We need a manual tile cutter for tilers who lay large floor tiles in rooms with no power or where nobody wants dust. It scores the tile with a wheel and then snaps it. It has to take tiles from 6 to 12 mm thick and cut right across an 800 x 800 mm tile, which weighs about 18 kg at 12 mm and must lie level while one person works. Diagonal cuts have to snap too, even though the tile narrows to a point. Tilers also want to repeat strips from 60 to 180 mm wide and set any angle from 0 to 45 degrees. A cut should be no more than 3 mm out of square over 800 mm.

Reckon on 250 N at the wheel to score and up to 1,200 N to snap hard 12 mm porcelain. With the hand in the middle of the handle I'd like no more than 60 N for scoring and 300 N for snapping. It must take the standard 22 x 10.5 x 2 mm carbide wheel, so people can buy spares anywhere. It lives on floors and benches in wet grit and gets carried up stairs: under 13 kg, under 1.15 m long when parked for the van, and nothing flopping about on the way.

We'd build 20,000 a year and sell it in the middle of the market, so cost matters, but it can't feel flimsy. We're a hand-tool maker. We can pay for proper tooling, but we have no grinding shop, and assembly is done by hand at a bench with ordinary tools and simple gauges.

## Design

## Forces at the tile and at the hand

Two load cases govern. Scoring puts 250 N on the wheel along the whole cut. Snapping puts up to 1,200 N on the tile, anywhere along it. The hand supplies part of each force, and the frame holds down the rest. With the lever worked out below, the frame sees 250 - 41 = about 210 N when scoring and 1,200 - 294 = about 905 N when snapping, both upwards and worst at mid-length.

## Keeping the wheel upright over 800 mm

A single round rail of 24 mm would be as stiff as two of 20 mm and lighter, but the carriage could roll about it. The wheel's edge runs 48 mm below the rail axis on a 12 mm tile, so one degree of roll would move the score 0.8 mm. Two rails, 52 mm apart, stop the roll, and the lever can work between them.

Each rail is 20 mm across and spans 958 mm between its sockets. As simple beams, the pair bends 210 x 958³ / (48 x 210,000 x 15,700) = 1.2 mm when scoring and 5.0 mm when snapping. Rails of 16 mm would bend 2.4 times as much, and with the tray's own sag added the lever would end a 12 mm snap within 2 degrees of its stop. Rails of 25 mm would add 2.8 kg and break the mass limit.

With no grinding shop, I buy hardened, ground and chromed shafting and only cut and chamfer its ends, with an abrasive wheel. It suits standard linear ball bearings, 20 x 28 x 30, one on each rail. Plain bushes are cheaper, but at a friction of 0.15 they would add about 30 N to the push. The bearings sit within 1 mm of centre under the lever's pivot, so its load hardly cocks them. Ahead of each, a bored land 12 mm long and 20.15 across meets the rail if the carriage tips, and spares the balls.

Left free, the carriage would run along the rails whenever the cutter is tilted. A spring catch would grab it after each cut, so a knob like the ruler's is set by hand: it screws through the near land onto the rail. At 0.5 Nm it presses with 0.5 / (0.2 x 0.006) = about 415 N. At a friction of 0.15 its tip alone then holds 62 N, against the 8 N that carriage and lever weigh with the cutter stood on end. With the carriage parked forward, the tip presses where the balls never run.

## One lever, two jobs

A breaker fixed at one end of the bed is simple, but it can't reach back from the point of a diagonal cut. A breaker fixed to the lever must stand lower than the wheel to snap, and would then hit the tile during scoring. So the foot is hinged. Swung back 70 degrees, it clears a 6 mm tile by 5.7 mm, and by an estimated 2 mm once scoring springs the frame. Lifting the lever brings it against the rails, which swing it down. A curved spring washer is meant to hold either setting, which isn't proved yet.

Wheel and foot both sit between pivot and grip. On a 12 mm tile the wheel is 46.6 mm behind the pivot and mid-grip 281 mm, a ratio of 6.0, so scoring takes 41 N. When the foot snaps that tile, its hinge is 68 mm behind and mid-grip 278 mm, a ratio of 4.1, so snapping takes 1,200 x 68 / 278 = 294 N. Friction on the pivot's sleeve adds about 905 x 0.2 x 5 / 278 = 3 N, on the foot's hinge 1,200 x 0.2 x 4 / 278 = 3 N, and the curved washers a little more. That makes just over 300 N, so the lever must grow by 10 mm before release, which saves about 10 N, and the push has to be measured. A lever 35 mm shorter would take 336 N, which is over the target. The price of the length is that the grip overhangs the base's rear end by 190 to 210 mm at the start of a cut, and that the frame carries about 40 N more.

The lever, wheel holder and foot are die-cast A380 aluminium. The holder is a separate piece, placed by the pivot sleeve and one dowel.

## A pivot that doesn't pinch the carriage

The lever turns on a steel sleeve between two cheeks of the carriage. If the bolt drew those cheeks together, it would toe the bearing seats in and bind the carriage. So the bolt clamps the sleeve to the near cheek only. The other end slides through a 10.03 mm hole in the far cheek and stands 0.25 mm proud, where the nut bears on it. At 12 Nm the bolt pulls about 12 / (0.2 x 0.008) = 7.5 kN, or 290 MPa in the sleeve's 25.7 mm², so the sleeve is hardened. A curved washer in a 1.2 mm gap takes up the play and is meant to keep the lever where it is left, which has to be tested.

## A bed that backs the score and lets the tile fold

The tile needs a hard line under the score and something soft on both sides. A separate steel bar would need its own fixings over 860 mm. Instead, a ridge is pressed into the deck of a 2 mm steel tray, 3 mm high. Foam pads 3 mm thick bring the tile level with it. The foot presses 25 to 41 mm from the score on each side, the foam gives, and the ridge doesn't.

Snapping at mid-length also bends the tray between the brackets. Alone, it would sag 5.7 mm and touch the floor, since its rim stands only 5 mm up. A channel spot-welded under the deck brings the sag down to 3.4 mm.

## Strips and diagonals

A fence, moulded in glass-filled nylon, stands square across the front. A die-cast ruler slides in its groove, under two knobs, and sets strips from 50 to 210 mm. Above 153 mm the far knob has to come out, because the slot ends there. An angle arm turns on the ruler's plate from -15 to 65 degrees, under a third knob. Scales are cast in, so nothing is printed, but they have only ticks and no figures, which the dies must gain before release.

## Holding up an 18 kg tile

An 800 mm tile overhangs the 160 mm base by 320 mm a side. A wider base would hold it, but at the cost of mass and van space. Two 8 mm steel rods swing out instead, their tops level with the pads, and fold along the base. Each turns in a spring strap that pinches it. A plain loop would let it swing while carried.

## Making 20,000 a year

- **Tray:** blanked, then ridge and edges formed in one stroke. The corners stay open, with a relief slot between the bends.
- **Castings:** walls mostly 3 to 5.5 mm, with draft. Only bores, slots, seats and two threads are cut. Both bearing seats are bored in one set-up, as are both rail sockets in each bracket.
- **Fence and knobs:** injection-moulded, cored to even walls. The knobs are moulded over standard screws.
- **Grip, feet and tips:** compression-moulded rubber, pushed on with 0.3 mm of squeeze a side.
- **Bought:** shafting, bearings, wheel with its hub, sleeves, washers and fasteners.

## Putting it together

The channel is welded in, the tray coated, and the nuts clinched. Corner feet, pads, support arms and fence follow. On the bench, the lever gets its grip, holder, wheel and foot. It goes into the carriage, the rails pass through, and the brackets close over their ends. This head is bolted down with the wheel set over the ridge. Ruler, angle arm and knobs come last.

## Check against the brief

- **800 mm cut, 6 to 12 mm tile:** met. The score is about 810 mm long, and wheel and foot reach both thicknesses.
- **Diagonals:** met for cuts up to 810 mm long, with the foot set back to where the tile is at least 82 mm wide. Missed from corner to corner of an 800 mm tile: that is 1,131 mm, and the base, 210 mm longer than its score, would break the length limit. Will the buyer settle for diagonals of square tiles up to 570 mm?
- **Scoring, 60 N:** met, 41 N at worst at mid-grip.
- **Snapping, 300 N:** missed by a hair on 12 mm until the lever is 10 mm longer, and then to be tested. It takes 270 N on 6 mm and 294 N on 12 mm at mid-grip, if both need the full 1,200 N, and friction at the pivot and the foot's hinge adds 6 N or more. At the grip's end it is about 243 N on 12 mm.
- **Strength at 1,200 N:** missed in the tray. If uneven ground leaves its middle unpropped, its rim sees 1,200 x 974 / 4 x 21.4 / 32,000 = 195 MPa, and DC01 counts for only 140, so it needs a stronger sheet, such as HC260LA. The castings' stresses are still to be worked out.
- **Strips and angles:** met, 50 to 210 mm and -15 to 65 degrees.
- **Square within 3 mm:** to be tested. The fence's screw holes have 0.5 mm of clearance, so the fence must be set against a gauge.
- **Standard wheel:** met, 22 x 10.5 x 2 mm on a bought hub.
- **Tile level:** met where the floor or bench reaches under the arms' tips. Pads, ridge and arms all stand 35 mm above it.
- **Mass, 13 kg:** met, under 12 kg, of which the rails are 4.9 and the tray with its channel 5.0.
- **Length, 1.15 m:** met, 1,025 mm over the feet with the carriage parked forward, where its knob clamps it.
- **Nothing flopping:** to be tested. The carriage's knob holds 62 N against a weight of 8 N, which has to be proved with the cutter stood on end and knocked. If the user forgets the knob, the carriage runs along the rails when the cutter is tilted, and can trap fingers against a bracket. That hazard is unsolved: it needs a warning by the knob at least, or a catch that sets itself. Backed off, the knob is kept only by its thread, so it must also be watched for creeping while the wheel scores, and given a locking patch if it does. It adds some cost. The arms are to be tested: I estimate 1.1 Nm of grip on each against 0.37 Nm from its own weight. A hard knock could still shift one some degrees. The lever's hold and the foot's are to be tested too; if either drops, it needs a stiffer washer.
- **Wet grit:** to be tested. The bearings' own wipers are their only seals. If they let grit in, the carriage needs felt wipers outside them.
- **Cost:** not costed, which must be done before the dies are ordered.

There are no bumpers at the ends of the stroke, so the carriage stops metal on metal. That stays open: rubber bumpers must go in before release. The wheel stops only 1.4 mm past the front edge of a 12 mm tile, so rails and base must grow by the front bumper's thickness.

The model that follows cuts no diagonal longer than 810 mm, and the buyer's answer on that holds up its release.

design.py (build123d, millimetres) builds the pieces and their assembly, and ends with product, the parts list, where each made piece names the folder of its shop programs. Its other words: bodies: what moves as one, the first standing still; joins: how the copies of a body hold; joints: a tree, each at 0 in the pose drawn; after: joints that move first; holds_by: the pair that keeps a setting, or hand, or load; flexible: thin and springy; stops: copies that meet at the end of a range; order: each copy with the way it comes from, and how far; show: about six seconds of the product at work; comes_out: pulls right out; carries: the load of its use; yearly: how many are made in a year; spec: the ratings, loads, sizes and flows of such a product. Part 1 of 2:

FILE: design.py
"""Manual twin-rail tile cutter: 800 mm cut, tile 6 to 12 mm thick. The front is the ruler's end, +x.

The breaker foot has two settings, kept by a spring washer. Swung back, it is clear of the tile while the wheel scores.
Lifting the lever brings it against the rails, which swing it down; it then stands lower than the wheel, and snaps the tile anywhere along the score.
"""
from functools import cache
from math import cos, radians, sin, tan

from build123d import *


DRAFT, CORE_DRAFT = 1.5, 3
LOW = (Align.CENTER, Align.CENTER, Align.MIN)
HIGH = (Align.CENTER, Align.CENTER, Align.MAX)
M4_HOLE, M6_HOLE, M10_HOLE = 4.5, 6.6, 11
CLINCH = {4: (5.4, 7.9, 2), 6: (8.7, 11, 4)}  # self-clinching nuts: shank, body, height
HEXAGON = {5: (8, 3.5), 6: (10, 4), 8: (13, 5.3), 10: (16, 6.4)}  # ISO 4017: across flats, head

# Base, pads and feet
LENGTH, WIDTH, DECK, SHEET, RIM_Z = 1020, 160, 32, 2, 5
EDGE_R, SEAM = 6, 0.5  # the edges are folded down, and each ends so far short of the next one's inner face
CORNER_RELIEF = 3  # a slot parts the two bends at each corner; its round end is centred where they begin
RIDGE_X, RIDGE_R, RIDGE_ROOT_R = (-458, 404), 6, 4
PAD_X, PAD_Y, PAD_W, PAD_T, PAD_R = -440, 35, 50, 3, 1
BED = DECK + PAD_T  # the tile lies here, on pads and ridge
CHANNEL_L, CHANNEL_W, CHANNEL_H = 1006, 50, 24  # stiffener under the deck
FOOT_L, FOOT_H, FOOT_WALL, FOOT_R = 36, 23, 2.5, 4
SQUEEZE = 0.3  # a side, of rubber pushed onto metal

# Rails and brackets
RAIL_D, RAIL_Y, RAIL_Z, RAIL_L, RAIL_CHAMFER = 20, 26, 95, 998, 1  # linear shafting 20 g6, sold at 60 HRC, ground and chromed
BRACKET_X, BRACKET_R, BRACKET_WALL, BRACKET_FLOOR = 504, 13, 3, 5
BRACKET_TOP, BRACKET_FOOT = 20, 33  # depth at the top and at the foot
BRACKET_SLOPE = [(-BRACKET_TOP, 48), (-BRACKET_FOOT, 2)]
SOCKET_D, SOCKET_FACE, SOCKET_R, SOCKET_Z = 20.03, 25, 12, RAIL_Z - DECK
SOCKET_FLOOR = BRACKET_X - RAIL_L / 2
SCALLOP_X, SCALLOP_R, EYE_D, EYE_Z, BOLT_X, SEAT_X, SEAT_W = -23, 11, 4, 61, 487, (-28, -6), 22

# Carriage, about the point between the rails under the lever's pivot
CARRIAGE_X, PIVOT_H, CARRIAGE_REAR, CARRIAGE_FRONT = 92, 28, -14, 37
BLOCK_W, BLOCK_H, BLOCK_R, BLOCK_BEVEL, HOOD_W, HOOD_R, HOOD_WALL, BRIDGE_X = 87, 35, 6, 5, 40, 10, 4, 11
RING_D, RING_DEPTH = 27, 1  # recess round each rail
BEARING_D, BEARING_L, BEARING_SEAT, BEARING_PLAY = 28, 30, 27.98, 0.04  # linear ball bearing KH2030, pressed into an N7 seat
LEAD_IN = (0.6, 1)  # at the seat's mouth: a side, deep
STEADY_D, STEADY_L = 20.15, 12  # ahead of each bearing; it meets the rail when the carriage is cocked, and spares the balls
LOCK_X, LOCK_L = 30, 12  # a knob's screw goes through the near one, and clamps the carriage to the rail
CHANNEL_GAP, POCKET_R, POCKET_Z, PIVOT_PAD, PIVOT_HOLE = 19, 4, 14, 6.4, 8.1
SLEEVE_HOLE = 10.03  # the pivot's sleeve slides through the far cheek and stands proud, so its nut can't draw the cheeks together
LEDGE_GAP, LEDGE_Z, LEDGE_T = 9, -7, 4.5  # two ledges in the channel stop the lever's heel
PIVOT_SLEEVE, HINGE_SLEEVE = (8.2, 10, 32.5), (5.2, 8, 7)  # steel spacers that the bolts clamp, and that lever and foot turn on
PIVOT_WASHER = (8.4, 18, 2)  # hardened; under the pivot's sleeve, it spreads the bolt's 12 Nm over the near cheek
THRUST_WASHER = (10.5, 20, 2)  # on that sleeve, between the curved washer and the far cheek
PIVOT_SPRING, HINGE_SPRING = (10.5, 18, 0.8), (8.4, 15, 0.5)  # curved washers DIN 137 A10 and A8 on them
WAVE_GAP, HINGE_GAP, PRELOAD = 1.2, 1.1, 0.2  # room for each washer; it is drawn so far into what it presses
STOCK = 0.4  # left on cast faces that are machined

# Lever, wheel holder and breaker foot, as (x, z) from the pivot
LEVER_W, WEB, FLANGE, HUB_R, BOSS_R, GATE_LAND = 17, 5.5, 4, 10, 9, 2.4
HUB_W, PIVOT_D = 24.5, 10.1
HUB_ROOM, SLEEVE_END = HUB_W + PIVOT_WASHER[2] + THRUST_WASHER[2], PIVOT_SLEEVE[2] - HUB_W / 2
BACK_R, BELLY_R, SHOULDER, KNEE, KNEE_R = 147, 133, (-14, 28), (-53, 42), 25
DOWN_STOP, HEEL_Z = 29, (-31, -41)  # pressed down so far, the heel's face lies on the carriage's ledges
SEAT_ANGLE, SEAT, SLOT_W = 31, 12, HINGE_SLEEVE[2]  # the floor of the lever's slot
NECK, NOTCH, HOLDER_ENDS = (14, -10.5), -38, (2, -64)  # across the tang; along the slot's floor
HINGE, EAR_R, EAR_W, EAR_ANGLE, EAR_SLOT, HINGE_D = (-75, -21), 8, 13, 50, 8.5, 5.1
DOWEL, DOWEL_D, HOLDER_GAP = (-26, -11), 4.98, 0.3  # sleeve and dowel alone place the holder, clear of the slot's floor
GRIP_AT, GRIP_ANGLE, TANG_L, TANG_W, TANG_H = (-194, 136), 23, 106, 12, (18, 11)
TANG_POCKET, BARB_AT, BARB_L, BARB_H = 6, -97, 8, 1.5
TANG_ROOT_R = 4  # the tang's upper edge, which the hand's push stretches, blends into the neck inside the grip
GRIP_ROWS = [  # along the tang, width, underside, top, corner radius
    (0, 23, -12.5, 17, 3), (9, 22, -13, 14.5, 5), (18, 22, -14.5, 13, 5), (27, 23, -15.5, 12, 6), (36, 23, -16.5, 11.5, 6),
    (45, 23, -17.5, 11.5, 6), (54, 23, -14, 12, 6), (63, 23, -15.5, 13, 6), (72, 23, -11.5, 14, 6), (81, 23, -13, 15, 6),
    (90, 23, -9.5, 16, 6), (99, 24, -10, 17, 6), (108, 24, -11.5, 17.5, 6), (114, 24, -11.5, 17.5, 6), (117, 21, -9.5, 15.5, 6)]
WHEEL, WHEEL_D, WHEEL_BORE, WHEEL_T, WHEEL_HUB_W = (-62, -50.5), 22, 10.5, 2, 6
HOLDER_T, FORK_W, FORK_GAP, FORK_R, FORK_DEPTH, FORK_ANGLE, AXLE_D = 6.8, 12, 6.05, 7.5, 12.5, 60, 6.1  # fork
GUARD = 4.8  # the fork reaches back past the wheel's edge, and stops the foot
WING_SPAN, WING_W, SOLE, SOLE_L, RELIEF, WING_WALL = 82, 19, 38, 16, 2, 5.5  # relief and wall
WING_TOP = [(3.5, -17), (14, -22), (WING_SPAN / 2, -29)]  # (y, z) from the hinge
STEM_T, STEM_R, STEM_HOLE, STEM_Y, BAY_X, BAY_W = 6.7, 6.5, 8.1, -0.5, 7.7, 18  # the bay makes room for the fork
FOOT_TILT, PARK, LUG = 13.5, 70, (4, 10)  # swung back by PARK, the stem's lug lies on the slot's floor

# Fence, ruler and angle arm
FENCE_X, FENCE_L, FENCE_W, FENCE_H, FENCE_WALL = 395, 65, 146, 8, 2.5
GROOVE_W, GROOVE_Z, GAP_W, GAP_SLIT, GAP_L, TAB_L, TAB_W = 31.9, 4.5, 20, 9, 18, 5, 18
CELLS, CELL_PITCH, RIB = 5, 28.5, 1.5  # cells cored under the groove
FENCE_SCREW_X, FENCE_SCREW_Y, FENCE_SCREW_Z, COUNTERBORE = 409, (-58, 38), 3.5, 10.5
RULER_X, RULER_W, RULER_T, RULER_Y, RULER_SLOT, RULER_SLOT_W = 440, 32, 5.5, (-31, 215), (-19, 205), 7
CUT_WIDTH, KNOB_Y = 117, 52  # from the cut to the angle arm's edge, where the scales begin
WIDEST, STUD_D, STUD_H = 210, 5, 3  # where the scales end, the slot's end meets a stud in the fence's groove
LEG_X, LEG_Y, LEG_T, PLATE_Z, PLATE_T = -58, (-52, -23), 3.5, 2, 3
KEEL_W, KEEL_Z, ROOT_W, ROOT_Y = 5, -9, 26, (-47, -29)  # rib and root under the leg
SWIVEL, PEG_D, CLAMP_R, CLAMP_ANGLE, INDEX_ANGLE, CLAMP_BOSS = (-97, -18), 5.8, 25, 255, 263, 14  # peg and boss
HEAD_R, HEAD_T, HEAD_FRONT, HORN_Y, PEG_HOLE, SWING = 38, 5, 14, -16, 6, (-15, 65)
BLADE_L, BLADE_W, BLADE_T, BLADE_ROOT, BLADE_POINT, HEEL_ANGLE, LIP_H = 204, 23, 3.5, 60, 26, 196, 3
TICK_W, TICK_DEPTH, TICK_L, DEGREE_TICKS, DEGREE_SPAN = 0.5, 0.3, (3, 5.5), 13, 60
SCALES = [(-1, 2, 5), (1, 25.4 / 8, 4)]  # side, pitch, from one long tick to the next
KNOB_D, KNOB_LOBES, KNOB_NECK_D, KNOB_NECK, KNOB_H, KNOB_DOME, KNOB_SCREW_Z = 30, 7, 16, 3, 9.5, 1.2, 3

# Support arms
ROD_D, ARM_X, ARM_L, ARM_ANGLE, ARM_BEND_R, ROD_HEAD_D = 8, -63, 412, 39, 12, 11  # the head stands on the floor, under the clip
ARM_Y, ARM_Z, HEAD_Z = (WIDTH + ROD_D) / 2, BED - ROD_D / 2, RIM_Z - 0.2
TIP_D, TIP_H, TIP_FLOOR = (15.5, 12), 16.5, 3
CLIP_T, CLIP_H, CLIP_L, CLIP_PITCH, CLIP_END_R, CLIP_R, CLIP_ANGLE = 0.8, 14, 40, 30, 5, 3.2, 70
CLIP_DRAW = 0.35  # the screws draw the spring strap so far onto the rod, which spreads its flanks; it is drawn unsprung
CLIP_Z, CLIP_APEX = RIM_Z + CLIP_H / 2, ROD_D / 2 * (1 + 1 / cos(radians(CLIP_ANGLE))) - CLIP_DRAW


def polar(r, angle, about=(0, 0)):
    return Vector(about) + Vector(r, 0).rotate(Axis.Z, angle)


def across(x, z, y=0):
    """A place whose z axis points to -y."""
    return Pos(x, y, z) * Rot(90, 0, 0)


def slope(height, angle=DRAFT):
    return height * tan(radians(angle))


SEAT_LINE = Location(polar(SEAT, 90 + SEAT_ANGLE), SEAT_ANGLE)  # the slot lies on the -y side of each line
EAR_LINE = Location(polar(EAR_SLOT, EAR_ANGLE, HINGE), EAR_ANGLE - 90)
FORK_LINE = Location(polar(FORK_DEPTH, FORK_ANGLE, WHEEL), FORK_ANGLE - 90)
TANG = Location(GRIP_AT, -GRIP_ANGLE)
BORES = [Pos(CARRIAGE_REAR, s * RAIL_Y) * Rot(0, 90, 0) for s in (-1, 1)]
CLAMP = polar(CLAMP_R, CLAMP_ANGLE, SWIVEL)
CORNERS = [Pos(x * LENGTH / 2, y * WIDTH / 2) * Rot(0, 0, 90 * n) for n, (x, y) in enumerate([(1, 1), (-1, 1), (-1, -1), (1, -1)])]
DECK_HOLES = [(s * BOLT_X, 0, M10_HOLE) for s in (1, -1)] + [(RULER_X, s * KNOB_Y, CLINCH[6][0]) for s in (1, -1)] \
    + [(FENCE_SCREW_X, y, CLINCH[4][0]) for y in FENCE_SCREW_Y]
CLIP_SCREWS = [ARM_X - CLIP_PITCH / 2, ARM_X + CLIP_PITCH / 2]


def below(line):
    """The sketch area under a slot's floor."""
    return line * Pos(0, -50) * Face.make_rect(200, 100)


def slot(lines, width):
    with BuildPart() as cut:
        with BuildSketch(Plane.XZ):
            add([below(line) for line in lines])
        extrude(amount=width / 2, both=True)
    return cut.part


def slot_core(lines, width, z):
    """The die's tapered blade that casts a slot; at the mouth, height z, it is STOCK narrower than the finished slot."""
    with BuildPart() as blade:
        with BuildSketch(Plane.YZ):
            with Locations((0, z)):
                Trapezoid(width - STOCK + 2 * slope(50, 1), 100, 89)
        extrude(amount=100, both=True)
        add(slot(lines, 2 * width).moved(Pos(0, 0, -STOCK)), mode=Mode.INTERSECT)
    return blade.part


def base_form(inset):
    """The solid under the tray's outer face (inset 0) or inner face (inset SHEET)."""
    with BuildPart() as form:
        with BuildSketch(Plane.XY.offset(-DECK)):
            Rectangle(LENGTH - 2 * inset, WIDTH - 2 * inset)
        extrude(amount=2 * DECK - inset)
        fillet(form.edges().group_by(Axis.Z)[-1], EDGE_R - inset)
        with BuildSketch(Plane.XZ):
            with Locations((sum(RIDGE_X) / 2, BED - RIDGE_R)):
                SlotCenterToCenter(RIDGE_X[1] - RIDGE_X[0], 2 * (RIDGE_R - inset))
            split(bisect_by=Plane.XZ.offset(RIDGE_R - BED), keep=Keep.TOP)
        revolve(axis=Axis((0, 0, BED - RIDGE_R), (1, 0, 0)))
        deck = form.faces().filter_by(Plane.XY).sort_by(Axis.Z)[-1]
        fillet(deck.inner_wires()[0].edges(), RIDGE_ROOT_R + inset)
    return form.part


def make_base():
    with BuildPart() as base:
        add(base_form(0))
        add(base_form(SHEET), mode=Mode.SUBTRACT)
        split(bisect_by=Plane.XY.offset(RIM_Z))
        with BuildSketch():  # relief and seam at each corner; their sheared edges are drawn upright
            with Locations(CORNERS):
                SlotCenterPoint((0, 0), (EDGE_R, EDGE_R), CORNER_RELIEF)
            Rectangle(LENGTH - 2 * SHEET, WIDTH - 2 * SHEET, mode=Mode.INTERSECT)
            with Locations(CORNERS):
                Rectangle(2 * (SHEET + SEAM), 2 * (SHEET + SEAM))
        extrude(amount=DECK, mode=Mode.SUBTRACT)
        for x, y, d in DECK_HOLES:
            with Locations((x, y, DECK)):
                Hole(d / 2)
        with Locations([across(x, CLIP_Z) for x in CLIP_SCREWS]):
            Cylinder(CLINCH[4][0] / 2, 2 * WIDTH, mode=Mode.SUBTRACT)
    return base.part


def make_stiffener():
    with BuildPart() as channel:
        with BuildSketch(Plane.YZ):
            with Locations((0, -CHANNEL_H)):
                RectangleRounded(CHANNEL_W, 2 * CHANNEL_H, 2 * SHEET)
                RectangleRounded(CHANNEL_W - 2 * SHEET, 2 * (CHANNEL_H - SHEET), SHEET, mode=Mode.SUBTRACT)
        extrude(amount=CHANNEL_L / 2, both=True)
        split(bisect_by=Plane.XY.offset(-CHANNEL_H))
        with GridLocations(2 * BOLT_X, 0, 2, 1):
            Hole(M10_HOLE / 2)
    return channel.part


def make_pad():
    with BuildPart() as pad:
        with BuildSketch():
            RectangleRounded(FENCE_X - PAD_X, PAD_W, PAD_R)
        extrude(amount=PAD_T)
    return pad.part


def make_corner_foot():
    """An L-shaped shoe whose slit grips the tray's rim; the tray's corner is at the origin."""
    def band(inset, r, mode=Mode.ADD):
        with Locations((-inset - FOOT_L, -inset - FOOT_L)):
            RectangleRounded(2 * FOOT_L, 2 * FOOT_L, r, mode=mode)

    with BuildPart() as foot:
        with BuildSketch():
            band(-FOOT_WALL, FOOT_R)
            band(SHEET + FOOT_WALL, 1, Mode.SUBTRACT)  # inner wall
            with Locations((FOOT_WALL - FOOT_L, FOOT_WALL - FOOT_L)):
                Rectangle(2 * FOOT_L, 2 * FOOT_L, align=Align.MIN, mode=Mode.INTERSECT)
        extrude(amount=FOOT_H)
        with BuildSketch(Plane.XY.offset(RIM_Z)):
            band(SQUEEZE, 0.5)
            band(SHEET - SQUEEZE, 0.5, Mode.SUBTRACT)
        extrude(amount=FOOT_H, mode=Mode.SUBTRACT)
    return foot.part


def make_rail():
    with BuildPart() as rail:
        Cylinder(RAIL_D / 2, RAIL_L)
        chamfer(rail.edges().filter_by(GeomType.CIRCLE), RAIL_CHAMFER)
    return rail.part


def bracket_block():
    """The bracket before it is hollowed: its outer wall stands on the origin, and it opens to -x."""
    with BuildPart() as block:
        with BuildSketch(Plane.YZ.offset(-BRACKET_FOOT)):
            RectangleRounded(2 * (RAIL_Y + BRACKET_R), 2 * (SOCKET_Z + BRACKET_R), BRACKET_R)
        extrude(amount=BRACKET_FOOT, taper=1)
        fillet(block.edges().group_by(Axis.X)[-1], 1.5)
        with BuildSketch(Plane.XZ):
            Polygon((0, 0), (0, 100), (-BRACKET_TOP, 100), *BRACKET_SLOPE, (-BRACKET_FOOT, 0), align=None)
        extrude(amount=WIDTH, both=True, mode=Mode.INTERSECT)
    return block.part


def bolt_core():
    with BuildPart() as pin:
        with Locations((BOLT_X - BRACKET_X, 0, 0)):
            Cone(M10_HOLE / 2 + 0.3, M10_HOLE / 2, BRACKET_FLOOR + 1, align=LOW)
    return pin.part


@cache
def bracket_casting():
    half, top = RAIL_Y + BRACKET_R - BRACKET_WALL, SOCKET_Z + BRACKET_R - BRACKET_WALL
    depth = BRACKET_FOOT - BRACKET_WALL
    with BuildPart() as bracket:
        add(bracket_block())
        with BuildSketch(Plane.YZ.offset(-BRACKET_FOOT)) as room:
            with Locations((0, BRACKET_FLOOR - 1)):
                Rectangle(2 * half, top - BRACKET_FLOOR + 1, align=(Align.CENTER, Align.MIN))
            with Locations([(s * (RAIL_Y + BRACKET_R), SOCKET_Z + BRACKET_R) for s in (1, -1)]):
                RectangleRounded(2 * (BRACKET_R + SOCKET_R), 2 * (BRACKET_R + SOCKET_R), SOCKET_R, mode=Mode.SUBTRACT)
            fillet([v for v in room.vertices() if v.Y > top - 0.1 or abs(v.X) > half - 0.1], 3)
        extrude(amount=depth, taper=DRAFT, mode=Mode.SUBTRACT)
        fillet(bracket.edges().filter_by_position(Axis.X, -BRACKET_WALL - 0.01, -BRACKET_WALL + 0.01), 1)
        with BuildSketch(Plane.YZ.offset(SEAT_X[0])):  # pad for the washer, milled level
            with Locations((0, 2)):
                Rectangle(SEAT_W, BRACKET_FLOOR + STOCK / 2 - 2, align=(Align.CENTER, Align.MIN))
        extrude(amount=-1 - SEAT_X[0], taper=-DRAFT)
        with BuildSketch(Plane.YZ.offset(-SOCKET_FACE)):
            with Locations((RAIL_Y, SOCKET_Z), (-RAIL_Y, SOCKET_Z)):
                Circle(SOCKET_R)
        extrude(amount=SOCKET_FACE - BRACKET_TOP, taper=-DRAFT)
        with BuildSketch(Plane.YZ.offset(-SOCKET_FACE)):
            with Locations((RAIL_Y, SOCKET_Z), (-RAIL_Y, SOCKET_Z)):
                Circle(SOCKET_D / 2 - 0.3)
        extrude(amount=SOCKET_FACE - SOCKET_FLOOR - STOCK, taper=DRAFT, mode=Mode.SUBTRACT)
        with Locations((SCALLOP_X, 0, top - 2)):
            Cylinder(SCALLOP_R, 10, align=LOW, mode=Mode.SUBTRACT)
        with BuildSketch(Plane.YZ):
            with Locations((0, EYE_Z)):
                Circle(EYE_D / 2)
        extrude(amount=-BRACKET_WALL, taper=-CORE_DRAFT, mode=Mode.SUBTRACT)
        add(bolt_core(), mode=Mode.SUBTRACT)
    return bracket.part


def make_bracket():
    with BuildPart() as bracket:
        add(bracket_casting())
        with Locations([Pos(-SOCKET_FLOOR, s * RAIL_Y, SOCKET_Z) * Rot(0, -90, 0) for s in (1, -1)]):
            Cylinder(SOCKET_D / 2, SOCKET_FACE, align=LOW, mode=Mode.SUBTRACT)
        with Locations((SEAT_X[1], 0, BRACKET_FLOOR)):
            Box(BRACKET_FOOT, SEAT_W + 4, 2, align=(Align.MAX, Align.CENTER, Align.MIN), mode=Mode.SUBTRACT)
    return bracket.part


def carriage_block():
    """The carriage before it is cored from the rear."""
    with BuildPart() as block:
        with BuildSketch(Plane.YZ.offset(CARRIAGE_REAR)) as outline:
            Rectangle(BLOCK_W, BLOCK_H)
            chamfer(outline.vertices().group_by(Axis.Y)[-1], BLOCK_BEVEL)
            fillet(outline.vertices().group_by(Axis.Y)[0], BLOCK_R)
            Rectangle(HOOD_W, PIVOT_H + HOOD_R, align=(Align.CENTER, Align.MIN))
            fillet([v for v in outline.vertices() if abs(abs(v.X) - HOOD_W / 2) < 0.01 and v.Y < PIVOT_H], 1.5)
        extrude(amount=CARRIAGE_FRONT - CARRIAGE_REAR, taper=1)
        fillet(block.faces().sort_by(Axis.X)[-1].edges().sort_by(Axis.Z)[-1], BLOCK_R)
        fillet(block.edges().filter_by_position(Axis.X, CARRIAGE_FRONT - BLOCK_R, CARRIAGE_FRONT).filter_by(
            lambda edge: abs(edge.center().Y) > 5 or edge.center().Z < 0), 1)
        with BuildSketch(Plane.YZ.offset(CARRIAGE_REAR)):  # pads for the pivot's head and nut, milled level
            with Locations((0, PIVOT_H)):
                Rectangle(HOOD_W + 1, 2 * PIVOT_PAD)
        extrude(amount=PIVOT_PAD - CARRIAGE_REAR, taper=1)
        with Locations([Pos(CARRIAGE_FRONT, s * RAIL_Y) * Rot(0, 90, 0) for s in (1, -1)]):
            Cone(RING_D / 2 - 0.2, RING_D / 2, RING_DEPTH, align=HIGH, mode=Mode.SUBTRACT)
    return block.part

@cache
def carriage_casting():
    length, roof = CARRIAGE_FRONT - CARRIAGE_REAR, PIVOT_H + HOOD_R
    steady = length - RING_DEPTH - STEADY_L
    with BuildPart() as carriage:
        add(carriage_block())
        with BuildSketch(Plane.YZ.offset(CARRIAGE_REAR)) as room:
            with Locations((0, roof - HOOD_WALL)):
                RectangleRounded(HUB_ROOM - STOCK, roof + BLOCK_H, 2, align=(Align.CENTER, Align.MAX))
            with GridLocations(2 * RAIL_Y, 0, 2, 1):
                Circle(RAIL_Y - CHANNEL_GAP / 2, mode=Mode.SUBTRACT)
            fillet(room.vertices().filter_by_position(Axis.Y, -BLOCK_H / 2, BLOCK_H / 2), 2)
        extrude(amount=length - HOOD_WALL, taper=DRAFT, mode=Mode.SUBTRACT)
        with BuildSketch(Plane.YZ.offset(CARRIAGE_REAR)):  # ledges
            with Locations((0, LEDGE_Z)), GridLocations(LEDGE_GAP + 10, 0, 2, 1):
                RectangleRounded(10, LEDGE_T, 1)
        extrude(amount=length - HOOD_WALL, taper=-1)
        with BuildSketch(Plane.YZ.offset(CARRIAGE_REAR)):
            with Locations((0, PIVOT_H - 3)):
                Rectangle(HUB_ROOM - STOCK, roof, align=(Align.CENTER, Align.MIN))
        extrude(amount=BRIDGE_X - STOCK - CARRIAGE_REAR, taper=DRAFT, mode=Mode.SUBTRACT)
        with BuildSketch(Plane.XZ):  # the cheeks' rounded rear corners
            with Locations((CARRIAGE_REAR, roof)):
                Rectangle(2 * HOOD_R, 2 * HOOD_R)
            with Locations((CARRIAGE_REAR + HOOD_R, PIVOT_H)):
                Circle(HOOD_R, mode=Mode.SUBTRACT)
        extrude(amount=HOOD_W, both=True, mode=Mode.SUBTRACT)
        for d, start, end in ((BEARING_SEAT - 1.5 * STOCK, 0, steady), (STEADY_D - 1.5 * STOCK, steady, length)):
            with BuildSketch(Plane.YZ.offset(CARRIAGE_REAR + start)):
                with GridLocations(2 * RAIL_Y, 0, 2, 1):
                    Circle(d / 2)
            extrude(amount=end - start, taper=1.2, mode=Mode.SUBTRACT)
        with Locations(BORES):
            Cone(BEARING_SEAT / 2 + LEAD_IN[0], BEARING_SEAT / 2 - LEAD_IN[0], 2 * LEAD_IN[1], align=LOW, mode=Mode.SUBTRACT)
    return carriage.part


def make_carriage():
    with BuildPart() as carriage:
        add(carriage_casting())
        with Locations(BORES):
            Cylinder(BEARING_SEAT / 2, BEARING_L, align=LOW, mode=Mode.SUBTRACT)
            Hole(STEADY_D / 2)
        with BuildSketch(Plane.YZ.offset(CARRIAGE_REAR)):  # room for the lever's hub and its washers
            with Locations((WAVE_GAP / 2, POCKET_Z)):
                RectangleRounded(HUB_ROOM + WAVE_GAP, 2 * PIVOT_H, POCKET_R, align=(Align.CENTER, Align.MIN))
        extrude(amount=BRIDGE_X - CARRIAGE_REAR, mode=Mode.SUBTRACT)
        with Locations((0, HOOD_W / 2 + 1, PIVOT_H), (0, -HOOD_W / 2 - 1, PIVOT_H)):
            Box(-2 * CARRIAGE_REAR, 2, 2 * PIVOT_PAD, mode=Mode.SUBTRACT)
        with Locations(across(0, PIVOT_H)):
            Hole(PIVOT_HOLE / 2)
            Cylinder(SLEEVE_HOLE / 2, HOOD_W, align=HIGH, mode=Mode.SUBTRACT)
        with Locations(across(LOCK_X, 0, -RAIL_Y)):
            Cylinder(3, RAIL_Y, align=LOW, mode=Mode.SUBTRACT)  # M6
    return carriage.part


def tang_outline(inset=0):
    root, tip, shoulder = TANG_H[0] / 2 - inset, TANG_H[1] / 2 - inset, NECK[0] - 0.5
    with BuildSketch(mode=Mode.PRIVATE) as outline:
        Polygon((2, -root), (2, shoulder), (inset, shoulder), (inset, root), (inset - TANG_L, tip), (inset - TANG_L, -tip), align=None)
        fillet(outline.vertices().sort_by_distance((inset, root, 0))[0], TANG_ROOT_R + inset)
    return outline.sketch


def lever_blade():
    return slot_core((SEAT_LINE, EAR_LINE), SLOT_W, HINGE[1] - EAR_R)


@cache
def lever_casting():
    top, under = [(TANG * Pos(0, y)).position for y in NECK]
    notch = (SEAT_LINE * Pos(NOTCH, 0)).position
    heel = [Vector(CARRIAGE_REAR, z).rotate(Axis.Z, -DOWN_STOP) for z in HEEL_Z]
    ear_under, ear_rear = polar(EAR_R, SEAT_ANGLE - 90, HINGE), polar(EAR_R, 160, HINGE)
    with BuildSketch() as outline:
        with BuildLine():
            back = RadiusArc(top, SHOULDER, BACK_R)
            TangentArc(SHOULDER, polar(HUB_R, 80), tangent=back % 1)
            ThreePointArc(polar(HUB_R, 80), (HUB_R, 0), polar(HUB_R, -68))
            Polyline(polar(HUB_R, -68), *heel, notch, ear_under)
            RadiusArc(ear_under, ear_rear, EAR_R)
            Line(ear_rear, KNEE)
            RadiusArc(KNEE, under, -BELLY_R)
            Line(under, top)
        make_face()
        for corner, r in ((KNEE, KNEE_R), (heel[0], 3), (heel[1], 2)):
            fillet(outline.vertices().sort_by_distance(corner)[0], r)
    with BuildSketch() as recess:
        add(outline.sketch)
        add([below(line) for line in (SEAT_LINE, EAR_LINE)], mode=Mode.SUBTRACT)
        offset(amount=-FLANGE)
        fillet([v for v in recess.vertices() if v.Y < 15 or v.X < -150], 2)
    with BuildPart() as lever:
        with BuildSketch(Plane.XZ):
            add(outline.sketch)
        extrude(amount=LEVER_W / 2, taper=2)
        fillet(lever.edges().group_by(Axis.Y)[0], 0.8)
        with BuildPart(mode=Mode.SUBTRACT) as pocket:
            with BuildSketch(Plane.XZ.offset(WEB / 2)):
                add(recess.sketch)
            extrude(amount=LEVER_W / 2)
            draft(pocket.faces().filter_by(Plane.XZ, reverse=True), Plane.XZ.offset(LEVER_W / 2), -4)
            fillet(pocket.edges().group_by(Axis.Y)[-1], 1)
        with BuildSketch(Plane.XZ.offset(EAR_W / 2)):  # the ears are thinner, so that bolt and nut pass between the rails
            add(below(EAR_LINE))
        extrude(amount=LEVER_W, taper=-30, mode=Mode.SUBTRACT)
        with BuildSketch(Plane.XZ):  # tang under the grip
            add(TANG * tang_outline())
        extrude(amount=TANG_W / 2, taper=2)
        with BuildSketch(Plane.XZ.offset(TANG_W / 2)):
            with Locations(TANG * Pos(-1, 0)):
                RectangleRounded(TANG_L - FLANGE, TANG_POCKET, 1.5, align=(Align.MAX, Align.CENTER))
        extrude(amount=(WEB - TANG_W) / 2, taper=5, mode=Mode.SUBTRACT)
        with Locations(across(0, 0)):
            Cone(BOSS_R + slope(HUB_W / 2, 2), BOSS_R, HUB_W / 2, align=LOW)
            Cone(4.2, 4.7, HUB_W / 2, align=LOW, mode=Mode.SUBTRACT)
        with Locations((HUB_R, 0, 0)):  # land for the gate
            Box(2, LEVER_W - 2, GATE_LAND, align=(Align.MAX, Align.CENTER, Align.CENTER))
        mirror(about=Plane.XZ)
        add(lever_blade(), mode=Mode.SUBTRACT)
    return lever.part


def make_lever():
    with BuildPart() as lever:
        add(lever_casting())
        add(slot((SEAT_LINE, EAR_LINE), SLOT_W), mode=Mode.SUBTRACT)
        for at, d in (((0, 0), PIVOT_D), (HINGE, HINGE_D), (DOWEL, DOWEL_D)):
            with Locations(across(*at)):
                Hole(d / 2)
    return lever.part


def grip_room():
    with BuildPart() as room:
        with BuildSketch(Plane.XZ):
            add(tang_outline(SQUEEZE))
        extrude(amount=TANG_W / 2 - SQUEEZE, both=True)
        with Locations([(BARB_AT, s * TANG_W / 2, 0) for s in (1, -1)]):  # barbs that drop into the tang's pockets
            Box(BARB_L, 2 * BARB_H, TANG_POCKET - 1, mode=Mode.SUBTRACT)
    return room.part


def make_grip():
    """Its mouth is at the origin, and it runs along -x."""
    with BuildPart() as grip:
        for along, width, under, top, r in GRIP_ROWS:
            with BuildSketch(Plane.YZ.offset(-along)):
                with Locations((0, (under + top) / 2)):
                    RectangleRounded(width, top - under, r)
        loft()
        add(grip_room(), mode=Mode.SUBTRACT)
    return grip.part


def holder_blade():
    return slot_core((FORK_LINE,), FORK_GAP, WHEEL[1] - FORK_R)


@cache
def holder_casting():
    nose, tail = [(SEAT_LINE * Pos(x, -HOLDER_GAP)).position for x in HOLDER_ENDS]
    fork = [(FORK_LINE * Pos(s * (FORK_R - 0.5), 0)).position for s in (1, -1)]
    with BuildPart() as holder:
        with BuildSketch(Plane.XZ):
            with BuildLine():
                Polyline(polar(HUB_R - 0.5, -45), *fork, tail, nose, polar(HUB_R - 0.5, 70))
                RadiusArc(polar(HUB_R - 0.5, 70), polar(HUB_R - 0.5, -45), HUB_R - 0.5)
            make_face()
        extrude(amount=HOLDER_T / 2, taper=DRAFT)
        with BuildSketch(Plane.XZ):
            Polygon(WHEEL, polar(10, FORK_ANGLE, WHEEL), polar(GUARD, 180 - FOOT_TILT, WHEEL), align=None)
            offset(amount=FORK_R)
        extrude(amount=FORK_W / 2, taper=2)
        with Locations(across(0, 0)):
            Cone(4.3, 4.5, HOLDER_T / 2, align=LOW, mode=Mode.SUBTRACT)
        mirror(about=Plane.XZ)
        add(holder_blade(), mode=Mode.SUBTRACT)
    return holder.part


def make_wheel_holder():
    with BuildPart() as holder:
        add(holder_casting())
        add(slot((FORK_LINE,), FORK_GAP), mode=Mode.SUBTRACT)
        for at, d in (((0, 0), PIVOT_D), (WHEEL, AXLE_D), (DOWEL, DOWEL_D)):
            with Locations(across(*at)):
                Hole(d / 2)
    return holder.part


def foot_relief():
    """The arch between the two soles."""
    with BuildPart() as relief:
        with BuildSketch(Plane.YZ):
            with Locations((0, -SOLE)):
                Trapezoid(WING_SPAN - 2 * SOLE_L, RELIEF, 20, align=(Align.CENTER, Align.MIN))
        extrude(amount=WING_W, both=True)
    return relief.part


@cache
def foot_casting():
    """The hinge is at the origin, and the soles are level."""
    def wings(inset, angle):
        with BuildPart() as body:
            with BuildSketch(Plane.XY.offset(-SOLE)):
                RectangleRounded(WING_W - 2 * inset, WING_SPAN - 2 * inset, 2)
            extrude(amount=SOLE - 10, taper=angle)
            with BuildSketch(Plane.YZ):
                top = [(y, z - inset) for y, z in WING_TOP]
                Polygon((-WING_SPAN / 2, -SOLE), (WING_SPAN / 2, -SOLE), *top[::-1], *[(-y, z) for y, z in top], align=None)
            extrude(amount=WING_W, both=True, mode=Mode.INTERSECT)
            fillet([edge for edge in body.edges() if min(v.Z for v in edge.vertices()) > 1 - SOLE
                    and (abs(edge.center().X) > 1 or abs(edge.center().Y) > WING_SPAN / 3)], 1)
        return body.part

    floor = EAR_ANGLE + FOOT_TILT + PARK
    lug = [polar(along, floor + 90, polar(EAR_SLOT, floor)) for along in LUG]
    with BuildPart() as foot:
        add(wings(0, 2))
        with BuildSketch(Plane.XY.offset(-SOLE)):
            with Locations((BAY_X, 0)):
                RectangleRounded(WING_W, BAY_W, 2, align=(Align.MIN, Align.CENTER))
        extrude(amount=SOLE, taper=-2, mode=Mode.SUBTRACT)
        with BuildPart():  # stem
            with BuildSketch(Plane.XY.offset(-SOLE)):
                Rectangle(2 * WING_W, STEM_T)
            extrude(amount=SOLE + STEM_R, taper=0.7)
            with BuildSketch(Plane.XZ):
                Circle(STEM_R)
                Polygon((STEM_R, 0), polar(STEM_R, 110), *lug, (lug[1].X - 0.8, -SOLE), (STEM_R + 0.8, -SOLE), align=None)
            extrude(amount=STEM_T, both=True, mode=Mode.INTERSECT)
        add(wings(WING_WALL, CORE_DRAFT), mode=Mode.SUBTRACT)  # cored from below
        add(foot_relief(), mode=Mode.SUBTRACT)
    return foot.part


def make_breaker_foot():
    with BuildPart() as foot:
        add(foot_casting())
        with Locations(across(0, 0)):
            Hole(STEM_HOLE / 2)
    return foot.part


def make_fence():
    """The middle of its face stands on the origin."""
    groove, wall, screw = RULER_X - FENCE_X, FENCE_WALL, FENCE_SCREW_X - FENCE_X
    lip, left = groove - GROOVE_W / 2, (Align.MIN, Align.CENTER)
    with BuildPart() as fence:
        with BuildSketch():
            RectangleRounded(FENCE_L, FENCE_W, 1.5, align=left)
            with Locations((FENCE_L, 0)):
                RectangleRounded(2 * TAB_L, TAB_W, 1.5)
        extrude(amount=FENCE_H, taper=1)
        with BuildSketch(Plane.XY.offset(GROOVE_Z)):
            with Locations((groove, 0)):
                Rectangle(GROOVE_W, 2 * FENCE_W)
            Rectangle(2 * groove, GAP_W)
        extrude(amount=FENCE_H, taper=-DRAFT, mode=Mode.SUBTRACT)
        with BuildSketch():  # cored from below
            with Locations([((lip + 0.5) / 2, s * (FENCE_W + GAP_W) / 4) for s in (1, -1)]):
                RectangleRounded(lip - 2 * wall, (FENCE_W - GAP_W) / 2 - 2 * wall, 1)
            with Locations([(screw, y) for y in FENCE_SCREW_Y]):
                Circle(COUNTERBORE / 2 + 2, mode=Mode.SUBTRACT)
            with Locations((FENCE_L + 1, 0)):
                RectangleRounded(TAB_L - 1, TAB_W - 2 * wall, 1)
        extrude(amount=FENCE_H - wall, taper=1, mode=Mode.SUBTRACT)
        with BuildSketch():
            with Locations((groove, 0)), GridLocations(RULER_W / 2 - 1 + RIB, CELL_PITCH, 2, CELLS):
                RectangleRounded(RULER_W / 2 - 1, CELL_PITCH - RIB, 1)
            with Locations((groove, KNOB_Y), (groove, -KNOB_Y)):
                Circle(6, mode=Mode.SUBTRACT)
            RectangleRounded(2 * (lip - RIB), GAP_W - 2, 1)
        extrude(amount=GROOVE_Z - wall, mode=Mode.SUBTRACT)
        Box(2 * GAP_L, GAP_SLIT, 2 * FENCE_H, mode=Mode.SUBTRACT)
        with Locations([(screw, y, FENCE_H) for y in FENCE_SCREW_Y]):
            CounterBoreHole(M4_HOLE / 2, COUNTERBORE / 2, FENCE_H - FENCE_SCREW_Z)
        with Locations((groove, KNOB_Y), (groove, -KNOB_Y)):
            Hole(M6_HOLE / 2)
        with Locations((groove, RULER_SLOT[1] + (RULER_SLOT_W - STUD_D) / 2 - WIDEST, GROOVE_Z)):
            Cone(STUD_D / 2, STUD_D / 2 - 0.1, STUD_H, align=LOW)
        with Locations((FENCE_L, 0, FENCE_H), (lip - 7, 0, GROOVE_Z)):  # an index line for each scale, in line with the cut
            Box(3 * TAB_L, 2 * TICK_W, 2 * TICK_DEPTH, mode=Mode.SUBTRACT)
    return fence.part


def plate_step():
    """The room over the ruler's lowered plate."""
    with BuildPart() as step:
        with BuildSketch(Plane.XY.offset(PLATE_Z)):
            with Locations((LEG_X + 0.3, RULER_Y[1])):
                Rectangle(4 * HEAD_R, 2 * RULER_Y[1], align=Align.MAX)
        extrude(amount=RULER_T, taper=-DRAFT)
    return step.part


@cache
def ruler_casting():
    """The origin lies under the slot, at the scales' zero."""
    with BuildPart() as ruler:
        with BuildSketch(Plane.XY.offset(RULER_T)):
            with Locations((0, sum(RULER_Y) / 2)):
                Rectangle(RULER_W, RULER_Y[1] - RULER_Y[0])
        extrude(amount=-RULER_T, taper=DRAFT)
        for x1, depth in ((RULER_W / 2, LEG_T), (LEG_X + 5, RULER_T - PLATE_Z + PLATE_T)):  # leg and riser
            with BuildSketch(Plane.XY.offset(RULER_T)):
                with Locations((LEG_X, LEG_Y[0])):
                    Rectangle(x1 - LEG_X, LEG_Y[1] - LEG_Y[0], align=Align.MIN)
            extrude(amount=-depth, taper=DRAFT)
        with BuildSketch(Plane.XY.offset(RULER_T)):
            with Locations((0, sum(ROOT_Y) / 2)):
                RectangleRounded(ROOT_W, ROOT_Y[1] - ROOT_Y[0], 2)
        extrude(amount=-RULER_T - 0.5, taper=DRAFT)
        with BuildSketch(Plane.XY.offset(RULER_T)):
            with Locations(((CLAMP.X + RULER_W / 4) / 2, CLAMP.Y)):
                SlotCenterToCenter(RULER_W / 4 - CLAMP.X, KEEL_W)
        extrude(amount=KEEL_Z - RULER_T, taper=2)
        add(plate_step(), mode=Mode.SUBTRACT)
        with BuildSketch(Plane.XY.offset(PLATE_Z)) as plate:
            x, y = SWIVEL
            Polygon((x - 9, y + 9), (x - 9, y - 45), (x + 8, y - 46), (LEG_X + 1, LEG_Y[0] + 0.2), (LEG_X + 1, y + HORN_Y),
                    (x + 11, y + HORN_Y), (x + 11, y + 9), align=None)
            fillet(plate.vertices().group_by(Axis.Y)[-1], 8)
            fillet(plate.vertices().sort_by(Axis.Y)[0], 40)
        extrude(amount=-PLATE_T)
        with BuildSketch(Plane.XY.offset(PLATE_Z)):
            with Locations(CLAMP):
                Circle(7)
        extrude(amount=-CLAMP_BOSS, taper=2)
        with Locations(Pos(CLAMP) * Pos(0, 0, PLATE_Z)):
            Cone(2.4, 2, CLAMP_BOSS, align=HIGH, mode=Mode.SUBTRACT)
        with BuildSketch(Plane.XY.offset(PLATE_Z)):  # pointer for the degrees
            with Locations(Location(polar(HEAD_R + 4, INDEX_ANGLE, SWIVEL), INDEX_ANGLE + 180)):
                RegularPolygon(3, 3)
        extrude(amount=1)
        with BuildSketch(Plane.XY.offset(RULER_T)):
            with Locations((0, sum(RULER_SLOT) / 2)):
                SlotCenterToCenter(RULER_SLOT[1] - RULER_SLOT[0], RULER_SLOT_W, rotation=90)
        extrude(amount=-RULER_T, taper=-CORE_DRAFT, mode=Mode.SUBTRACT)
        with BuildSketch(Plane.XY.offset(RULER_T)):  # 2 mm ticks behind, 1/8 inch ticks in front
            for side, pitch, long in SCALES:
                for n in range(int(WIDEST / pitch) + 1):
                    length = TICK_L[n % long == 0]
                    with Locations((side * (RULER_W - length - 1) / 2, n * pitch)):
                        Rectangle(length, TICK_W)
        extrude(amount=-TICK_DEPTH, mode=Mode.SUBTRACT)
    return ruler.part


def make_ruler():
    with BuildPart() as ruler:
        add(ruler_casting())
        with Locations(CLAMP):
            Hole(3)  # M6
        with Locations(SWIVEL):
            Hole(PEG_HOLE / 2)
    return ruler.part


def make_angle_arm():
    """It turns about the origin, on a peg under its head."""
    edge = -SWIVEL[1]
    heel, horn = polar(HEAD_R, HEEL_ANGLE), Vector((HEAD_R ** 2 - HORN_Y ** 2) ** 0.5, HORN_Y)
    with BuildPart() as arm:
        with BuildSketch():
            with BuildLine():
                RadiusArc(heel, horn, -HEAD_R)
                Polyline(horn, (HEAD_FRONT, HORN_Y), (HEAD_FRONT, edge), (-BLADE_L, edge), (-BLADE_L, edge - 6),
                         (BLADE_POINT - BLADE_L, edge - BLADE_W), (-BLADE_ROOT, edge - BLADE_W - 3), heel)
            make_face()
        extrude(amount=HEAD_T)
        draft(arm.faces().sort_by(Axis.Z)[1:-1], Plane.XY, 2)
        chamfer(arm.edges().filter_by(GeomType.CIRCLE).sort_by(Axis.Z)[-1], 1.5)
        with Locations((0, -HEAD_R)):  # land for the gate
            Box(2 * GATE_LAND, 1, GATE_LAND, align=(Align.CENTER, Align.MIN, Align.MIN))
        with BuildSketch(Plane.XZ):  # the blade is thinner than the head
            Polygon((heel.X, HEAD_T), (-BLADE_L, HEAD_T), (-BLADE_L, BLADE_T), (-BLADE_ROOT, BLADE_T), align=None)
        extrude(amount=HEAD_R, both=True, mode=Mode.SUBTRACT)
        with BuildSketch():
            with Locations((HEAD_FRONT, edge)):
                Rectangle(BLADE_L + HEAD_FRONT, BLADE_T, align=Align.MAX)
            Circle(PEG_D / 2)
        extrude(amount=-LIP_H, taper=2)
        with BuildSketch():
            SlotArc(CenterArc((0, 0), CLAMP_R, CLAMP_ANGLE - SWING[1], SWING[1] - SWING[0], mode=Mode.PRIVATE), M6_HOLE)
        extrude(amount=HEAD_T, taper=-CORE_DRAFT, mode=Mode.SUBTRACT)
        with BuildSketch(Plane.XY.offset(HEAD_T)):  # a tick every 5 degrees
            with PolarLocations(HEAD_R - 1.5, DEGREE_TICKS, INDEX_ANGLE, -DEGREE_SPAN, endpoint=True):
                Rectangle(4, 2 * TICK_W)
        extrude(amount=-1.2, mode=Mode.SUBTRACT)
    return arm.part


def make_knob():
    """Moulded over the head of an M6 screw; it bears on z = 0."""
    rise, r = KNOB_DOME, KNOB_D / 2
    with BuildSketch() as lobes:
        Circle(r)
        with PolarLocations(r + 5.5, KNOB_LOBES):
            Circle(7, mode=Mode.SUBTRACT)
        fillet(lobes.vertices(), 3)
    with BuildPart() as knob:
        with BuildSketch(Plane.XY.offset(KNOB_NECK)):
            add(lobes.sketch)
        with BuildSketch(Plane.XY.offset(KNOB_H + 2)):
            add(lobes.sketch)
            scale(by=0.98, about=(0, 0, 0))
        loft()
        with BuildSketch(Plane.XZ):
            with BuildLine():
                dome = TangentArc((0, KNOB_H + rise), (r + 1, KNOB_H - 0.2), tangent=(1, 0))
                Polyline(dome @ 1, (r + 1, 0), (0, 0), dome @ 0)
            make_face()
        revolve(axis=Axis.Z, mode=Mode.INTERSECT)
        with Locations((0, 0, KNOB_NECK)):  # cored from below
            Cone(r - 3.5, r - 3.7, 4.5, align=LOW, mode=Mode.SUBTRACT)
        Cone(KNOB_NECK_D / 2, KNOB_NECK_D / 2 + 0.3, KNOB_NECK + 4.5, align=LOW)
        add(make_bolt(6, 25).moved(Pos(0, 0, KNOB_SCREW_Z)), mode=Mode.SUBTRACT)
    return knob.part

def make_support_arm():
    """It turns about z, and reaches along +x."""
    with BuildPart() as arm:
        with BuildLine(Plane.XZ):
            FilletPolyline((0, HEAD_Z), (0, ARM_Z), (ARM_L, ARM_Z), (ARM_L, TIP_FLOOR), radius=ARM_BEND_R)
        with BuildSketch(Plane.XY.offset(HEAD_Z)):
            Circle(ROD_D / 2)
        sweep()
        Cylinder(ROD_HEAD_D / 2, HEAD_Z, align=LOW)
    return arm.part


def make_arm_tip():
    with BuildPart() as tip:
        Cone(TIP_D[0] / 2, TIP_D[1] / 2, TIP_H, align=LOW)
        fillet(tip.edges().filter_by(GeomType.CIRCLE), 1)
        with Locations((0, 0, TIP_FLOOR)):
            Cylinder(ROD_D / 2 - SQUEEZE, TIP_H, align=LOW, mode=Mode.SUBTRACT)
    return tip.part


def make_arm_clip():
    """Its ears lie on z = 0, and the rod runs along y between its sloping flanks."""
    outer = CLIP_APEX + CLIP_T / cos(radians(CLIP_ANGLE))
    with BuildPart() as clip:
        with BuildSketch(Plane.XZ) as strap:
            Rectangle(CLIP_L, CLIP_T, align=(Align.CENTER, Align.MIN))
            for z, mode in ((outer, Mode.ADD), (CLIP_APEX, Mode.SUBTRACT)):
                Triangle(a=2 * slope(z, 90 - CLIP_ANGLE), B=CLIP_ANGLE, C=CLIP_ANGLE, align=(Align.CENTER, Align.MIN), mode=mode)
            for z, r in ((0, CLIP_R + CLIP_T), (CLIP_T, CLIP_R), (CLIP_APEX, CLIP_R), (outer, CLIP_R + CLIP_T)):
                fillet([v for v in strap.vertices() if abs(v.Y - z) < 0.01 and abs(v.X) < ROD_D], r)
        extrude(amount=CLIP_H / 2, both=True)
        fillet(clip.edges().filter_by(Axis.Z).filter_by(lambda e: abs(e.center().X) > CLIP_PITCH / 2), CLIP_END_R)
        with GridLocations(CLIP_PITCH, 0, 2, 1):
            Hole(M4_HOLE / 2)
    return clip.part


# Bought parts
def make_ring(bore, outside, height, gap=0):
    with BuildPart() as ring:
        Cylinder(outside / 2, height, align=LOW)
        Hole(bore / 2)
        if gap:
            Box(outside, gap, height, align=(Align.MIN, Align.CENTER, Align.MIN), mode=Mode.SUBTRACT)
    return ring.part


def make_curved_washer(bore, outside, thickness, gap):
    """Its ends bear on z = 0, and its crown presses on z = gap."""
    with BuildPart() as washer:
        with BuildSketch(Plane.XZ):
            with BuildLine():
                for z in (0, thickness):
                    ThreePointArc((-outside / 2, z), (0, gap + PRELOAD - thickness + z), (outside / 2, z))
                for x in (-outside / 2, outside / 2):
                    Line((x, 0), (x, thickness))
            make_face()
        extrude(amount=outside, both=True)
        add(make_ring(bore, outside - 0.1, 2 * gap), mode=Mode.INTERSECT)
    return washer.part


def hexagon(flats, height):
    with BuildPart() as head:
        Cylinder(flats * 0.58, height, align=LOW)
        chamfer(head.edges().filter_by(GeomType.CIRCLE), flats * 0.08)
        with BuildSketch():
            RegularPolygon(flats / 2 + 0.001, 6, major_radius=False)
        extrude(amount=height, mode=Mode.INTERSECT)
    return head.part


def make_bolt(d, length):
    with BuildPart() as bolt:
        Cylinder(d / 2, length, align=HIGH)
        chamfer(bolt.edges().sort_by(Axis.Z)[0], 0.6)
        add(hexagon(*HEXAGON[d]))
    return bolt.part


def make_nut(d, height, collar=0):
    with BuildPart() as nut:
        add(hexagon(HEXAGON[d][0], height))
        if collar:
            with Locations((0, 0, height)):
                Cone(HEXAGON[d][0] * 0.47, HEXAGON[d][0] * 0.4, collar, align=LOW)
        Hole(d / 2)
    return nut.part


def make_pan_screw(length):
    with BuildPart() as screw:
        Cylinder(4, 3.1, align=LOW)
        fillet(screw.edges().sort_by(Axis.Z)[-1], 1.7)
        Cylinder(2, length, align=HIGH)
        with Locations((0, 0, 3.1)):
            for turn in (0, 90):
                Box(4.4, 1, 4, rotation=(0, 0, turn), mode=Mode.SUBTRACT)
    return screw.part


def make_clinch_nut(d):
    shank, body, height = CLINCH[d]
    with BuildPart() as nut:
        Cylinder(body / 2, height, align=LOW)
        Cylinder(shank / 2, 0.9, align=HIGH)
        Hole(d / 2)
    return nut.part


def make_wheel():
    with BuildPart() as wheel:
        with BuildSketch(Plane.XZ):
            bore, rim, half = WHEEL_BORE / 2 + 0.02, WHEEL_D / 2, WHEEL_T / 2
            Polygon((bore, -half), (rim - half, -half), (rim, 0), (rim - half, half), (bore, half), align=None)
        revolve(axis=Axis.Z)
    return wheel.part


if __name__ == "__main__":
    sides, flip, about = (-1, 1), Rot(180, 0, 0), [Rot(0, 0, 0), Rot(0, 0, 180)]
    carriage = Pos(CARRIAGE_X, 0, RAIL_Z)
    lever = carriage * Pos(0, 0, PIVOT_H)
    ruler = Pos(RULER_X, -CUT_WIDTH, DECK + GROOVE_Z)
    arms = [Pos(ARM_X, s * ARM_Y) * Rot(0, 0, s * ARM_ANGLE) for s in sides]
    walls = [Pos(ARM_X, s * WIDTH / 2, CLIP_Z) * Rot(-s * 90, 0, 0) for s in sides]
    clip_holes = [wall * Pos(s * CLIP_PITCH / 2, 0) for wall in walls for s in sides]
    bolts = [turn * Pos(BOLT_X, 0, DECK) for turn in about]
    knobs = [Pos(RULER_X, s * KNOB_Y, DECK + GROOVE_Z + RULER_T) for s in sides] + [ruler * Pos(CLAMP) * Pos(0, 0, PLATE_Z + HEAD_T)]
    lock = carriage * across(LOCK_X, 0, KNOB_SCREW_Z - LOCK_L - RAIL_Y - RAIL_D / 2)  # the screw's end meets the rail
    foot, pad, rail, bracket = make_corner_foot(), make_pad(), make_rail(), make_bracket()
    knob, arm, tip, clip = make_knob(), make_support_arm(), make_arm_tip(), make_arm_clip()
    assembly = Compound(children=[
        Location() * make_base(),  # Base-1
        Pos(0, 0, DECK - SHEET) * make_stiffener(),  # Stiffener-1
        *[Pos((PAD_X + FENCE_X) / 2, s * PAD_Y, DECK) * pad for s in sides],  # Pad
        *[corner * foot for corner in CORNERS],  # Corner foot
        *[turn * Pos(BRACKET_X, 0, DECK) * bracket for turn in about],  # Bracket
        *[at * Pos(0, 0, BRACKET_FLOOR) * make_ring(10.5, 20, 2) for at in bolts],  # Bracket washer
        *[at * Pos(0, 0, BRACKET_FLOOR + 2) * make_ring(10.2, 18, 2.2, gap=1) for at in bolts],  # Spring washer
        *[at * Pos(0, 0, BRACKET_FLOOR + 4.2) * make_bolt(10, 25) for at in bolts],  # Bracket bolt
        *[at * Pos(0, 0, -2 * SHEET) * flip * make_nut(10, 8.4) for at in bolts],  # Bracket nut
        *[Pos(0, s * RAIL_Y, RAIL_Z) * Rot(0, 90, 0) * rail for s in sides],  # Rail
        carriage * make_carriage(),  # Carriage-1
        *[carriage * at * make_ring(RAIL_D + BEARING_PLAY, BEARING_D, BEARING_L) for at in BORES],  # Linear bearing
        lever * across(0, 0, -HOOD_W / 2) * make_bolt(8, 50),  # Pivot bolt-1
        lever * across(0, 0, SLEEVE_END) * flip * make_nut(8, 6.8, 2.4),  # Pivot nut-1
        lever * across(0, 0, SLEEVE_END) * make_ring(*PIVOT_SLEEVE),  # Pivot sleeve-1
        lever * across(0, 0, -HUB_W / 2) * make_ring(*PIVOT_WASHER),  # Pivot washer-1
        lever * across(0, 0, HUB_ROOM / 2 + WAVE_GAP) * make_ring(*THRUST_WASHER),  # Thrust washer-1
        lever * across(0, 0, HUB_W / 2 + WAVE_GAP) * make_curved_washer(*PIVOT_SPRING, WAVE_GAP),  # Wave washer-1
        lever * make_lever(),  # Lever-1
        lever * Pos(GRIP_AT[0], 0, GRIP_AT[1]) * Rot(0, GRIP_ANGLE, 0) * make_grip(),  # Grip-1
        lever * make_wheel_holder(),  # Wheel holder-1
        lever * across(*DOWEL, 8) * Cylinder(2.5, 16, align=LOW),  # Dowel-1
        lever * across(*WHEEL) * make_wheel(),  # Wheel-1
        lever * across(*WHEEL, WHEEL_HUB_W / 2) * make_ring(AXLE_D, WHEEL_BORE, WHEEL_HUB_W),  # Wheel hub-1
        lever * across(*WHEEL, -FORK_W / 2) * make_bolt(6, 20),  # Axle-1
        lever * across(*WHEEL, FORK_W / 2) * flip * make_nut(6, 5.2, 1.8),  # Axle nut-1
        lever * Pos(HINGE[0], STEM_Y, HINGE[1]) * Rot(0, FOOT_TILT, 0) * make_breaker_foot(),  # Breaker foot-1
        lever * across(*HINGE, SLOT_W / 2) * make_ring(*HINGE_SLEEVE),  # Hinge sleeve-1
        lever * across(*HINGE, SLOT_W / 2) * make_curved_washer(*HINGE_SPRING, HINGE_GAP),  # Hinge washer-1
        lever * across(*HINGE, EAR_W / 2) * flip * make_bolt(5, 20),  # Hinge bolt-1
        lever * across(*HINGE, -EAR_W / 2) * make_nut(5, 4.7, 1.5),  # Hinge nut-1
        Pos(FENCE_X, 0, DECK) * make_fence(),  # Fence-1
        *[Pos(FENCE_SCREW_X, y, DECK + FENCE_SCREW_Z) * make_pan_screw(10) for y in FENCE_SCREW_Y],  # Fence screw
        *[Pos(FENCE_SCREW_X, y, DECK - SHEET) * flip * make_clinch_nut(4) for y in FENCE_SCREW_Y],  # Fence nut
        *[Pos(RULER_X, s * KNOB_Y, DECK - SHEET) * flip * make_clinch_nut(6) for s in sides],  # Ruler nut
        ruler * make_ruler(),  # Ruler-1
        ruler * Pos(*SWIVEL, PLATE_Z) * make_angle_arm(),  # Angle arm-1
        *[at * make_ring(6.4, 12, 1.6) for at in knobs],  # Knob washer
        *[at * knob for at in (*[at * Pos(0, 0, 1.6) for at in knobs], lock)],  # Knob
        *[at * Pos(0, 0, 1.6 + KNOB_SCREW_Z) * make_bolt(6, 25) for at in knobs],  # Knob screw
        lock * Pos(0, 0, KNOB_SCREW_Z) * make_bolt(6, LOCK_L),  # Lock screw-1
        *[at * arm for at in arms],  # Support arm
        *[at * Pos(ARM_L, 0) * tip for at in arms],  # Arm tip
        *[at * clip for at in walls],  # Arm clip
        *[at * Pos(0, 0, CLIP_T) * make_pan_screw(8) for at in clip_holes],  # Clip screw
        *[at * Pos(0, 0, -SHEET) * flip * make_clinch_nut(4) for at in clip_holes],  # Clip nut
    ])


def made(folder, material, finish):
    return {"folder": folder, "material": material, "finish": finish}


def copies(name, count=2):
    return [f"{name}-{n + 1}" for n in range(count)]


def put(names, way, travel=40):
    return {"put": [names] if isinstance(names, str) else names, "from": way, "travel": travel}


def on_lever(point):
    return [CARRIAGE_X + point[0], 0, RAIL_Z + PIVOT_H + point[1]]


def on_ruler(x, y):
    return [RULER_X + x, y - CUT_WIDTH, DECK + GROOVE_Z]


UP, DOWN, FRONT, REAR, FAR, NEAR = [0, 0, 1], [0, 0, -1], [1, 0, 0], [-1, 0, 0], [0, 1, 0], [0, -1, 0]
ORANGE, BLACK, A380 = "#f47a08 paint", "#1e1e20 paint", "aluminium A380"
WHEEL_UNIT = "carbide scoring wheel 22 x 10.5 x 2 on a ball-bearing hub 6 x 6"
STROKE = [-479.3, BRACKET_X - SOCKET_FACE + RING_DEPTH - CARRIAGE_FRONT - CARRIAGE_X]
LIFT, SCORE, SNAP = -3.2, 19.2, 16.2  # the lever's angles; SCORE and SNAP on a tile of 9 mm
